Visit note: jewellery tool wholesaler, bench and school range

They want long-handled chain-nose pliers with smooth jaws for their own range: 30,000 a year. The users hold, bend and turn wire, open and close jump rings and flatten crimps, one-handed, for most of the day. Their present tool lets the tips slip past each other when a ring is twisted open, and it rusts.

What they ask for:
- Shut, the tips go into a ring of 3 mm bore. The flat gripping faces are at least 28 mm long.
- The jaws spring open by themselves to at least 7 mm at the tips, and can be pulled open to 20 mm or more.
- Closing the empty jaws takes no more than 4 N at mid-handle. Count on 1,000 squeezes a day for two years.
- A normal squeeze of 50 N gives at least 75 N at the tips.
- A hard squeeze of 150 N, with the work anywhere along the jaws, leaves nothing bent.
- New, the tips stay in line sideways within 0.2 mm.
- Sprung open, the handles span no more than 85 mm, so that smaller hands can reach round them. Nothing hard or sharp may press into the palm.
- It goes into their existing tool roll, whose pockets take 185 mm. Mass is at most 110 g.

It lives on a bench among damp hands, polishing dust and traces of pickling acid, and is wiped and oiled now and then. It mustn't rust, and nothing may flake off onto silver or gold. The jaws mustn't be dented by stainless jump rings.

It isn't sold for electrical work, so no insulation standard applies. It mates with no other equipment.

Price: they can pay 11 euros ex works, packing excluded. That is above a hobby tool and well below a hand-fitted one, so we can't spend money everywhere. Processes and suppliers are open.

## Design

**What the hand and the wire ask for**

The hand bears about 85 mm behind the pivot. For 75 N at the tips from 50 N, the tips can be at most 50 x 85 / 75 = 57 mm in front of it. I put them at 44.5 mm. That leaves 33 mm of flat face in front of the joint and gives 50 x 85 / 44.5 = 95 N.

For the hard squeeze I take 150 N at 100 mm, toward the handle ends. With the work at the tips they see 150 x 100 / 44.5 = 337 N. With the work at the jaw root, 11.3 mm from the pivot, it sees 1,327 N and the pivot carries 1,327 + 150 = 1,477 N. That case sizes the pivot.

**Keeping the tips in line**

The simplest joint is a lap: two half-thickness arms on one rivet. It is cheap, but the rivet works in single shear. At 3 mm it would see about 209 MPa, where annealed stainless wire yields at about 124 MPa in shear. It would have to grow to 4 mm, and its heads alone would hold the faces together, so wear there would show at the tips.

I choose a box joint. The outer arm has a 4 mm slot between two 2 mm cheeks, and the inner arm has a 3.96 mm tongue that turns in it. The rivet now works in double shear. The cheeks bear on the tongue over about 20 mm along the tool, so 0.04 mm of play lets the tips wander by 0.04 / 20 x 44.5 = 0.09 mm either way. This is where the price is spent.

The cheeks end in arcs of 10.5 mm about the pivot. The inner arm's shoulders are arcs of 10.8 mm, so they pass with at least 0.3 mm of clearance.

**Getting one arm through the other**

The inner arm's jaw grows to 8 mm thick, so it can't pass a 4 mm slot. A box built from loose cheek plates would avoid that, but adds pieces and joints just where stiffness counts. Instead, the soft cheeks are spread hot, the jaw is passed through, and the cheeks are closed on the tongue. The pivot hole is drilled only then, with the jaws held in a jig, so the closing can't put them out of line.

**Steel that needs no coating**

Plated tool steel would lose its plating on the ground jaw faces and in the joint, and flakes would reach the silver. Both arms are stainless steel 420, hardened to about 46 HRC, polished and passivated.

Under the hard squeeze the tongue's neck, 6.5 x 3.96 mm, sees 337 x 36 / 28 mm³ = about 430 MPa. The shank, 5.4 mm wide beside the spring, sees 150 x 75 / 24 mm³ = about 470 MPa. The jaws are the tight place. Three millimetres behind the tip each is half an oval, 1.6 mm wide and 3.3 mm thick, and sees 337 x 3 / 0.84 mm³ = about 1,200 MPa if the work sits at the very end. At the ends of the slot I estimate up to 950 MPa. The steel yields at about 1,250 MPa, so both are still to be tested. The tongue's shoulders have a 0.5 mm root radius to ease the stress there.

**One forging for two arms**

At 30,000 tools a year, forging dies pay for themselves, while milling the splayed handles from bar would waste most of the bar. The 11 euros decide the layout here. Both arms have the same handle, shank and jaw and differ only at the joint, so one forging serves both, one of them turned over. Leaves, leaf rivets and grips are also identical left and right.

Forging asks for a parting line through the middle and sections that leave the die. The handles are oval and each jaw's back is half a flattened cone. At the tip each jaw is 1 mm wide and 2.4 mm thick. The faces, outline and 0.6 mm box chamfers are milled.

A disc cutter of 28 mm diameter sinks the slot from each side. Its end walls are therefore arcs, and the necks of jaw and handle stay solid.

**A rivet that is set last**

The pivot rivet is 304 heading wire, 3 mm in the cheeks and 2.95 mm where the tongue turns. Hardening the arms would anneal it, so the pair is hardened on a loose service pin and the rivet is set cold afterwards. Its 90 degree heads, 5 mm wide, fill countersinks and are ground flush. The worst shear is 1,477 / (2 x 6.83) = 108 MPa.

**Opening by itself**

A single leaf of the same length, pressing on a post on the other handle, would have to take the whole travel, at about twice the stress: some 1,200 MPa in strip of 1,400 MPa. Two leaves, one on each handle, meet on the centre line and share it.

Each is extra-hard 301 strip, 0.6 x 4.5 mm and about 35 mm long. Shutting the jaws pushes each tip back by 1.9 mm. I estimate 7 N there, which gives 7 x 23 / 0.27 mm³ = about 600 MPa at the seat. The free leaf is bent 1.5 degrees further than it sits, so that the tips still press on each other at rest; this adds a little to the stress. The handle is relieved by 1.2 mm in front of the seat, because the leaf bows into that space.

Spot welding the leaves would be quicker, but 420 tends to crack beside a weld. Each leaf gets one 1.6 mm rivet of 304, and the grip keeps it from turning. The leaves are made in a progressive die; both kinds of rivet are cold headed.

**Handles and grips**

The shanks splay by 29 degrees and then run nearly parallel, which leaves room for the fingers. The steel tapers toward the ends to save mass.

The grips are moulded TPE sleeves, about 93 mm long, with walls of about 1 to 1.5 mm that thin toward the mouth. Behind the leaf the bore is 0.25 mm a side tighter than the handle. The handle's bend and a pocket round the leaf stop the sleeve from turning. A 1.3 mm vent lets the air out as it goes on.

**Wide open**

At 35 degrees an edge of the tongue meets the slot's front wall. That gives 2 x 44.5 x sin 17.5° = 27 mm at the tips without another piece. The grips then span about 120 mm, so a wider stop would only take the handles further out of reach.

**Bought in**

No catalogue parts are needed: only bar, wire, strip, TPE and oil.

**Order of assembly**

1. Spread the outer arm's cheeks hot, pass the inner arm through and close them.
2. Drill, ream and countersink the pair; harden and temper it on the service pin.
3. Set the pivot rivet; grind the sides and jaw faces.
4. Lap the joint until it drags 20 to 25 N mm; polish and passivate.
5. Rivet on the leaves, held straight in a nest.
6. Push on the grips with a jet of air. Oil the joint and check the return.

**Check against the brief**

- 3 mm ring: met. The shut tips measure 2.0 x 2.4 mm and enter by about 2 mm.
- Faces of 28 mm: met, 33 mm.
- Springing open to 7 mm: to be tested. The drawn rest position gives 9.3 mm. Joint drag may hold the jaws about a degree short, at 8.5 mm.
- 20 mm by hand: met, 27 mm.
- Closing force of 4 N: to be tested. I estimate (132 + 25) N mm / 76 mm = 2 N.
- Two years of squeezes: to be tested on the leaves.
- 75 N at the tips: met, 95 N, and 85 N with the hand at mid-grip; the leaves and the drag take 157 / 44.5 = 4 N of either.
- Hard squeeze: to be tested. On paper everything stays under the yield, but the slim jaw tips only just. If they bend, the jaws must widen faster behind the tip.
- Tips in line: not shown. The drawn play alone gives 0.09 mm either way; the tolerance of slot and tongue and any warp from hardening must still be added.
- Span of 85 mm: met while the joint keeps its drag, 74 mm.
- Nothing hard in the palm: met, the sleeves cover the handles and their ends.
- Tool roll, 185 mm: met, 165 mm at rest and 168 mm shut.
- 110 g: met, 95 g.
- Rust, flaking and dents: no coating is used; to be tested with acid and stainless rings. The grade of TPE isn't chosen yet, and must stand oil and acid too.
- 11 euros: not costed. The shared forging and the identical small parts serve it; forging, joint fitting and polishing must be quoted before release.

Weak spots that remain:
- With the work at the jaw root, the rivet is only 1.1 times under the yield of fully annealed wire. Drawn wire is stronger.
- The return is light. The fitter sets the joint's drag, and a worn joint will let a free arm fall open to the stop. The grips then span about 120 mm, not the 85 mm asked. This stays open: unless the drag proves to last two years, the leaf tips must be hooked together.
- The stop is an edge about 1 x 4 mm, so the tool mustn't be used for spreading.
- Shut, the grips still span 55 mm, which is wide for a small hand.
- The joint is unsealed and needs oil. The cut edges of the slot have no chamfer and rely on polishing.

design.py (build123d, millimetres) builds the pieces and their assembly, and ends with product, the parts list, where each made piece names the folder of its shop programs. Its other words: bodies: what moves as one, the first standing still; joins: how the copies of a body hold; joints: a tree, each at 0 in the pose drawn; holds_by: the pair that keeps a setting, or hand, or load; flexible: thin and springy; stops: copies that meet at the end of a range; order: each copy with the way it comes from, and how far; show: about six seconds of the product at work; stands: false if it is held, hung or bolted down; set: formed after fitting; bends: pressed aside as the other moves; yearly: how many are made in a year; spec: the ratings, loads, sizes and flows of such a product; turn: leaves its place by turning.

FILE: design.py
"""Chain-nose pliers with a box joint, two leaf springs and soft grips."""
from functools import cache
from math import cos, radians, sin, sqrt

from build123d import *


# An arm lies along Y with the pivot at its origin: jaw on +X with its face on X = 0, handle on -X.
REST = 12  # opening at rest, degrees
FULL = 35  # opening at the stop
THICK = 8
PIVOT_Z = 120.7

# Jaw: its back is half of a flattened cone
TIP, TIP_W, JAW_BASE = 44.5, 1, 0
JAW_TAPER = 0.21  # width gained per length
TIP_T, JAW_RISE = 2.4, 0.15  # the tip's thickness, and what each side gains per length
ROOT_R = 0.8  # a cutter's radius at the root of the jaw face

# Box joint
BOX_W, BOX_R, CHAMFER = 13, 10.5, 0.6
SHOULDER_R, SHOULDER_SHIFT = 10.8, 2  # the two arcs lie off the pivot, which leaves wedge gaps
SHOULDER_FILLET = 0.5  # at the root of the tongue
PIVOT_HEAD = 5
PIVOT_D, PIVOT_PLAY = 3, 0.05  # the rivet fills the cheeks, and only the tongue has play on it
SLOT, SLOT_PLAY = 4, 0.04  # the tongue is as thick as both cheeks together
SLOT_R, SLOT_CUTS = 14, ((-11, 3), (11, -5))  # a disc cutter sinks in from each side, as far as these centres
NECK_R, HEEL_Y, HEEL_R = 5.5, -3.5, 8  # where the tongue narrows to the jaw, and to the shank

# Shank
NOTCH, NOTCH_R = (-0.5, -BOX_R), 2.5
SPLAY, SPLAY_Y, SPLAY_R = 29, -18.5, 25
KNEE_DOWN = 2.5  # the inner edge bends so far below the outer

# Leaf spring, its seat on the handle and its rivet
LEAF_ROOT, LEAF_TIP = 18, 3.2  # from the rivet to the bow; from the toe to the end
BOW, BOW_R, TOE_R = 5, 12, 4
LEAF_T, LEAF_W, LEAF_HEEL, LEAF_CORNER = 0.6, 4.5, 3, 1
PRELOAD = 1.5  # degrees that the free leaf is bowed further than it sits
SEAT_DOWN, SEAT_W = 26, 6.6  # from the shank's bend to the rivet; the handle's width there
SEAT_FRONT, SEAT_REAR, SEAT_R = 3.5, 4, 2.5
RELIEF, RELIEF_RUN = 1.2, 2  # before its seat the leaf stands free of the handle
RIVET_D, RIVET_HEAD, RIVET_HEAD_H = 1.6, 2.8, 0.4  # as set, it fills its holes; both heads are equally wide

# Oval sections: y, outer x, inner x, thickness
SHANK = ((-9, -11, 10, 14), (-13, -9, 6, 10.7), (-17, -7.8, 2.8, 8.8), (-22, -8.9, 0, 7.8), (-28, -12, -3, 7.2))
HANDLE = ((-34, -15.4, -6.6, 6.9), (-40, -18.7, -9.8, 6.8), (-47, -22, -13.5, 6.7), (-54, -24.6, -17, 6.6),
          (-61, -25.8, -19, 6.5), (-70, -26.2, -19.5, 6.3), (-82, -26, -19.4, 6), (-95, -25.3, -19.3, 5.4),
          (-108, -24.3, -19.4, 4.7), (-120, -23.4, -19.7, 3.7))
GRIP = ((-23, -9.7, 0.8, 9.2), (-33, -15.8, -4.9, 9.4), (-40, -19.8, -8.6, 9.4), (-47, -23.3, -12.1, 9.3),
        (-54, -25.9, -15.7, 9.2), (-61, -27.1, -17.7, 9.1), (-70, -27.5, -18.2, 8.9), (-82, -27.3, -18.1, 8.6),
        (-95, -26.6, -18, 8), (-108, -25.6, -18.1, 7.3), (-120.5, -24.6, -18.5, 6.1))
HANDLE_FULLNESS, GRIP_FULLNESS = 0.71, 0.75  # 0.71 is an ellipse
GRIP_MOUTH, LIP_R = 28.2, 0.4  # below the pivot, when the tool is at rest
SAG_X, SAG_R = -11, 15  # the mouth is lowest over the shank, and rises toward the leaf
STRETCH, STRETCH_Y = 0.25, -50  # behind the leaf the grip's bore is so much tighter than the handle, a side
POCKET_PLAY = 0.1  # between the leaf and the grip
VENT_D = 1.3  # in the grip's end, for the air as it is pushed on


def upright(origin, angle):
    """A plane square to the arm's flat side, its X axis at this angle to the arm's."""
    return Plane(origin, x_dir=Vector(1, 0).rotate(Axis.Z, angle), z_dir=Vector(0, -1).rotate(Axis.Z, angle))


HALF, LEAN, TONGUE = BOX_W / 2, REST / 2, SLOT - SLOT_PLAY
CORNER_Y = sqrt(BOX_R**2 - HALF**2)
STOP_Y = Vector(SLOT_CUTS[1]).rotate(Axis.Z, -FULL).Y + SLOT_R  # wide open, this edge of the tongue lies flat on the slot's front wall
SEAT = upright(upright((-HALF, SPLAY_Y), 90 - SPLAY).from_local_coords((-SEAT_DOWN, 0, SEAT_W)), 90 - SPLAY)
MOUTH = upright((0, 0), LEAN).offset(GRIP_MOUTH)
TOE = SPLAY + LEAN + BOW  # turns the leaf's tip parallel to the centre line


def on_seat(along, off=0):
    return SEAT.from_local_coords((along, 0, off))


# From bow to toe the leaf is so long that its tip meets the other leaf on the centre line
LEAF_SLANT = (-on_seat(LEAF_ROOT, LEAF_T / 2).dot(MOUTH.x_dir) - LEAF_T / 2) / sin(radians(TOE))


def jaw_width(y):
    return TIP_W + JAW_TAPER * (TIP - y)


def jaw_height(y):
    return TIP_T / 2 + JAW_RISE * (TIP - y)


@cache
def oval_bar(rows, fullness, steps=28):
    """A loft through evenly spaced ovals between two guide curves, and a round end."""
    with BuildLine():
        back = Spline([(outer, y, thick) for y, outer, _, thick in rows])
        belly = Spline([(inner, y, thick) for y, _, inner, thick in rows])
    first, last, ovals = rows[0][0], rows[-1][0], []
    for y in (first + (last - first) * i / steps for i in range(steps + 1)):
        outer, inner = (guide.intersect(Plane.XZ.offset(-y))[0] for guide in (back, belly))
        ovals.append((y, (outer.X + inner.X) / 2, (inner.X - outer.X) / 2, outer.Z / 2))
    _, x, a, b = ovals[-1]
    dome = [(last - b * sin(turn), x, a * cos(turn), b * cos(turn)) for turn in map(radians, range(0, 90, 20))]
    half = [(1, 0), (fullness, fullness), (0, 1), (-fullness, fullness)]
    ring = half + [(-u, -v) for u, v in half]
    with BuildPart() as bar:
        for stretch in (ovals, dome):
            for y, x, a, b in stretch:
                with BuildSketch(Plane.XZ.offset(-y)):
                    make_face(Edge.make_spline([(x + a * u, b * v) for u, v in ring], periodic=True, parameters=range(len(ring) + 1)))
            loft()
    return bar.part


@cache
def outline(tongue=False, root_r=ROOT_R):
    """The flat sides of an arm. It stands clear of the jaw's back and of the handle, which are rounded."""
    knee, bend = on_seat(SEAT_DOWN - KNEE_DOWN, -RELIEF), (-HALF, SPLAY_Y)
    step, seat_end = on_seat(SEAT_FRONT + RELIEF_RUN, -RELIEF), on_seat(-SEAT_REAR)
    round_handle = [on_seat(-12, 4), (0, -130), (-40, -130), (-40, -65), on_seat(-16, -SEAT_W)]
    if tongue:
        front, root, heel, root_r, notch_r = (-HALF, STOP_Y), (0, STOP_Y), (HALF, HEEL_Y), NECK_R, HEEL_R
    else:
        front, root, heel, notch_r = (-HALF, CORNER_Y), (0, BOX_R), (HALF, -CORNER_Y), NOTCH_R
    with BuildSketch() as plan:
        with BuildLine():
            Polyline(root, (0, TIP), (HALF, TIP), heel)
            Polyline(NOTCH, knee, step, on_seat(SEAT_FRONT), seat_end, *round_handle, bend, front)
            for ends in ((heel, NOTCH), (front, root)):
                if tongue:
                    Line(*ends)
                else:
                    RadiusArc(*ends, BOX_R)
        make_face()
        for point, radius in ((root, root_r), (NOTCH, notch_r), (knee, SPLAY_R), (bend, SPLAY_R), (step, SEAT_R), (seat_end, SEAT_R)):
            fillet(plan.vertices().sort_by_distance(point)[0], radius)
    return plan.sketch


@cache
def rounded_form(stock=0):
    """Handle, shank and the jaw's cone."""
    handle, shank_top = oval_bar(SHANK + HANDLE, HANDLE_FULLNESS), SHANK[0][0]
    with BuildPart() as form:
        add(handle)
        for y in (JAW_BASE, TIP + 2):
            with BuildSketch(Plane.XZ.offset(-y)):
                Ellipse(jaw_width(y) + stock, jaw_height(y) + stock, rotation=180)
        loft()
        with Locations((0, (JAW_BASE + shank_top) / 2)):
            Box(2 * BOX_W, JAW_BASE - shank_top + 2, 2 * THICK)
    return form.part


def plain_arm(plan):
    """What both arms share."""
    form = rounded_form()
    with BuildPart() as arm:
        extrude(plan, THICK / 2, both=True)
        chamfer(arm.edges().filter_by(Axis.Y).filter_by(lambda edge: HALF - 1 < abs(edge.center().X) < HALF + 1), CHAMFER)
        add(form, mode=Mode.INTERSECT)
        with Locations(SEAT.offset(-SEAT_W).reverse()):
            CounterSinkHole(RIVET_D / 2, RIVET_HEAD / 2, SEAT_W + 1, 90)
    return arm.part


def make_outer_arm():
    """As it is slotted, and as it is again once its cheeks have been spread hot and closed on the tongue."""
    plain = plain_arm(outline())
    with BuildPart() as arm:
        add(plain)
        with Locations(*SLOT_CUTS):
            Cylinder(SLOT_R, SLOT, mode=Mode.SUBTRACT)
        with Locations(Plane.XY.offset(THICK / 2), Plane.YX.offset(THICK / 2)):
            CounterSinkHole(PIVOT_D / 2, PIVOT_HEAD / 2, THICK / 2, 90)
    return arm.part


def make_inner_arm():
    plain = plain_arm(outline(tongue=True))
    with BuildPart() as recess:
        with BuildSketch(Plane.XY.offset(TONGUE / 2)):
            SlotCenterToCenter(SHOULDER_SHIFT, 2 * SHOULDER_R, rotation=-45)
        extrude(amount=THICK)
        fillet(recess.faces().sort_by(Axis.Z)[0].edges(), SHOULDER_FILLET)
        mirror(about=Plane.XY)
    with BuildPart() as arm:
        add(plain)
        add(recess, mode=Mode.SUBTRACT)
        Hole(PIVOT_D / 2)
    return arm.part


def turned(profile):
    with BuildPart() as pin:
        with BuildSketch(Plane.XZ):
            Polygon(*profile, align=None)
        revolve(axis=Axis.Z)
    return pin.part


def make_pivot_rivet():
    r, head, end = PIVOT_D / 2, PIVOT_HEAD / 2, THICK / 2
    half = [(r - PIVOT_PLAY / 2, SLOT / 2), (r, SLOT / 2), (r, end - head + r), (head, end), (0, end)]
    return turned([(x, -z) for x, z in half[::-1]] + half)


def make_leaf_rivet():
    r, head, top = RIVET_D / 2, RIVET_HEAD / 2, LEAF_T + RIVET_HEAD_H
    return turned([(0, -SEAT_W), (head, -SEAT_W), (r, head - r - SEAT_W), (r, LEAF_T), (head, LEAF_T), (head, top), (0, top)])


def make_leaf_spring():
    bow = Vector(LEAF_ROOT, LEAF_T / 2)
    toe = bow + Vector(LEAF_SLANT, 0).rotate(Axis.Z, BOW)
    end = toe + Vector(LEAF_TIP, 0).rotate(Axis.Z, BOW - TOE)
    with BuildPart() as leaf:
        with BuildSketch(Plane.XZ):
            with BuildLine():
                FilletPolyline((-LEAF_HEEL, LEAF_T / 2), bow, toe, end, radius=(BOW_R + LEAF_T / 2, TOE_R + LEAF_T / 2))
            trace(line_width=LEAF_T)
        extrude(amount=LEAF_W / 2, both=True)
        fillet(leaf.faces().sort_by(Axis.X)[-1].edges().group_by(SortBy.LENGTH)[0], LEAF_CORNER)
        Hole(RIVET_D / 2)
    return leaf.part


def grip_body():
    bar = oval_bar(GRIP, GRIP_FULLNESS)
    with BuildPart() as body:
        add(bar)
        with Locations(MOUTH.from_local_coords((SAG_X, 0, -SAG_R))):
            Cylinder(SAG_R, 2 * THICK, mode=Mode.SUBTRACT)
        fillet(body.faces().filter_by(GeomType.CYLINDER).edges(), LIP_R)
    return body.part


def grip_bore():
    """The handle's shape, a pocket that keeps the leaf straight and lets it flex, and the vent."""
    snug = [row for row in SHANK + HANDLE if row[0] > STRETCH_Y]
    tight = [(y, outer + STRETCH, inner - STRETCH, thick - 2 * STRETCH) for y, outer, inner, thick in HANDLE if y <= STRETCH_Y]
    handle, plan = oval_bar((*snug, *tight), HANDLE_FULLNESS), outline()
    end, outer, inner, _ = HANDLE[-1]
    heel, bow = Vector(-SEAT_REAR, LEAF_T + POCKET_PLAY), Vector(LEAF_ROOT, LEAF_T + POCKET_PLAY)
    toe = bow + Vector(LEAF_SLANT, 0).rotate(Axis.Z, BOW)
    with BuildPart() as bore:
        extrude(plan, THICK, both=True)
        add(handle, mode=Mode.INTERSECT)
        with BuildSketch(SEAT * Plane.XZ.location):
            Polygon((heel.X, -SEAT_W / 2), (toe.X, -SEAT_W / 2), toe, bow, heel, align=None)
        extrude(amount=LEAF_W / 2 + POCKET_PLAY, both=True)
        with Locations(SEAT):
            Cylinder(RIVET_HEAD / 2, 2 * (LEAF_T + RIVET_HEAD_H))
        with Locations(Plane.XZ.offset(-end) * Pos((outer + inner) / 2, 0)):
            Cylinder(VENT_D / 2, 2 * THICK)
    return bore.part


def make_grip():
    body, bore = grip_body(), grip_bore()
    with BuildPart() as grip:
        add(body)
        add(bore, mode=Mode.SUBTRACT)
    return grip.part


STAND = Pos(0, 0, PIVOT_Z) * Rot(90, 0, 0)
OUTER = STAND * Rot(0, 0, -LEAN)
INNER = STAND * Rot(0, 0, LEAN) * Rot(0, 180, 0)

if __name__ == "__main__":
    leaf, rivet, grip = make_leaf_spring(), make_leaf_rivet(), make_grip()
    assembly = Compound(children=[
        OUTER * make_outer_arm(),  # Outer arm-1
        INNER * make_inner_arm(),  # Inner arm-1
        OUTER * make_pivot_rivet(),  # Pivot rivet-1
        OUTER * SEAT.location * leaf,  # Leaf spring-1
        INNER * SEAT.location * leaf,  # Leaf spring-2
        OUTER * SEAT.location * rivet,  # Leaf rivet-1
        INNER * SEAT.location * rivet,  # Leaf rivet-2
        OUTER * grip,  # Grip-1
        INNER * grip,  # Grip-2
    ])


def way(arm, direction):
    """A direction on an arm, as the product stands."""
    return (arm * Pos(direction)).position - arm.position


PIVOT, AXIS = STAND.position, (0, -1, 0)
product = {
    "name": "Chain-nose pliers",
    "yearly": 30000,
    "pieces": {
        "Outer arm": {"folder": "outer_arm", "material": "stainless steel 420", "finish": "stainless steel"},
        "Inner arm": {"folder": "inner_arm", "material": "stainless steel 420", "finish": "stainless steel"},
        "Pivot rivet": {"folder": "pivot_rivet", "material": "stainless steel 304", "finish": "stainless steel", "set": True},
        "Leaf spring": {"folder": "leaf_spring", "material": "stainless spring steel 301", "finish": "stainless steel", "flexible": True},
        "Leaf rivet": {"folder": "leaf_rivet", "material": "stainless steel 304", "finish": "stainless steel", "set": True},
        "Grip": {"folder": "grip", "material": "TPE", "finish": "#24364c plastic"},
    },
    "bodies": {
        "outer": ["Outer arm-1", "Pivot rivet-1", "Leaf spring-1", "Leaf rivet-1", "Grip-1"],
        "inner": ["Inner arm-1", "Leaf spring-2", "Leaf rivet-2", "Grip-2"],
    },
    "joins": [
        ["Pivot rivet-1", "Outer arm-1", "stake"], ["Leaf rivet-1", "Outer arm-1", "stake"], ["Leaf rivet-2", "Inner arm-1", "stake"],
    ],
    # The leaves open the jaws as far as drawn; wider than that they part, and the hand moves the arms.
    # The riveted joint is lapped free until it drags 20 to 25 N mm, which just bears an arm's weight
    "joints": [{"name": "jaws", "type": "hinge", "on": "outer", "moves": "inner", "at": PIVOT, "axis": AXIS,
                "range": [-REST, FULL - REST], "holds_by": "hand"}],
    # Shut, jaw lies on jaw; wide open, the tongue's edge lies on the slot's front wall
    "stops": [{"joint": "jaws", "at": at, "between": ["Inner arm-1", "Outer arm-1"]} for at in (-REST, FULL - REST)],
    # The leaves share the travel: as the jaws shut, each tip gives way by 1.9 mm, at 7 N and 640 MPa
    "bends": [["Leaf spring-1", "Leaf spring-2"], ["Leaf spring-2", "Leaf spring-1"]],
    "order": [
        {"put": ["Inner arm-1"]},
        # Both arms are still soft. The cheeks are spread hot, go over the inner jaw and are closed on the tongue
        {"put": ["Outer arm-1"], "turn": {"at": PIVOT, "axis": AXIS, "angle": REST - FULL},
         "path": [way(INNER, (2.5, 3, 0)), way(INNER, (0, 60, 0))]},
        # The closed pair is drilled, and hardened to 46 HRC on a loose service pin; then it is riveted, ground flush and polished
        {"put": ["Pivot rivet-1"], "from": AXIS, "travel": 15},
        {"put": ["Leaf spring-1"], "from": AXIS, "travel": 15},
        {"put": ["Leaf rivet-1"], "from": way(OUTER, SEAT.z_dir), "travel": 12},
        {"put": ["Leaf spring-2"], "from": AXIS, "travel": 15},
        {"put": ["Leaf rivet-2"], "from": way(INNER, SEAT.z_dir), "travel": 12},
        # The grips are stretched on with a jet of air; the handle's bend and the leaf's pocket key them
        {"put": ["Grip-1"], "from": (0, 0, -1), "travel": 100},
        {"put": ["Grip-2"], "from": (0, 0, -1), "travel": 100},
    ],
    "show": [{"move": {"jaws": -REST}, "seconds": 1}, {"move": {"jaws": 0}, "seconds": 0.8}, {"move": {"jaws": REST}, "seconds": 1.2},
             {"move": {"jaws": -REST}, "seconds": 1.8}, {"move": {"jaws": 0}, "seconds": 1}],
    "stands": False,
    "spec": {"size": [165, 73, None], "grams": 95, "loads": [{"joint": "jaws", "newtons": 150}]},  # a hard squeeze
}
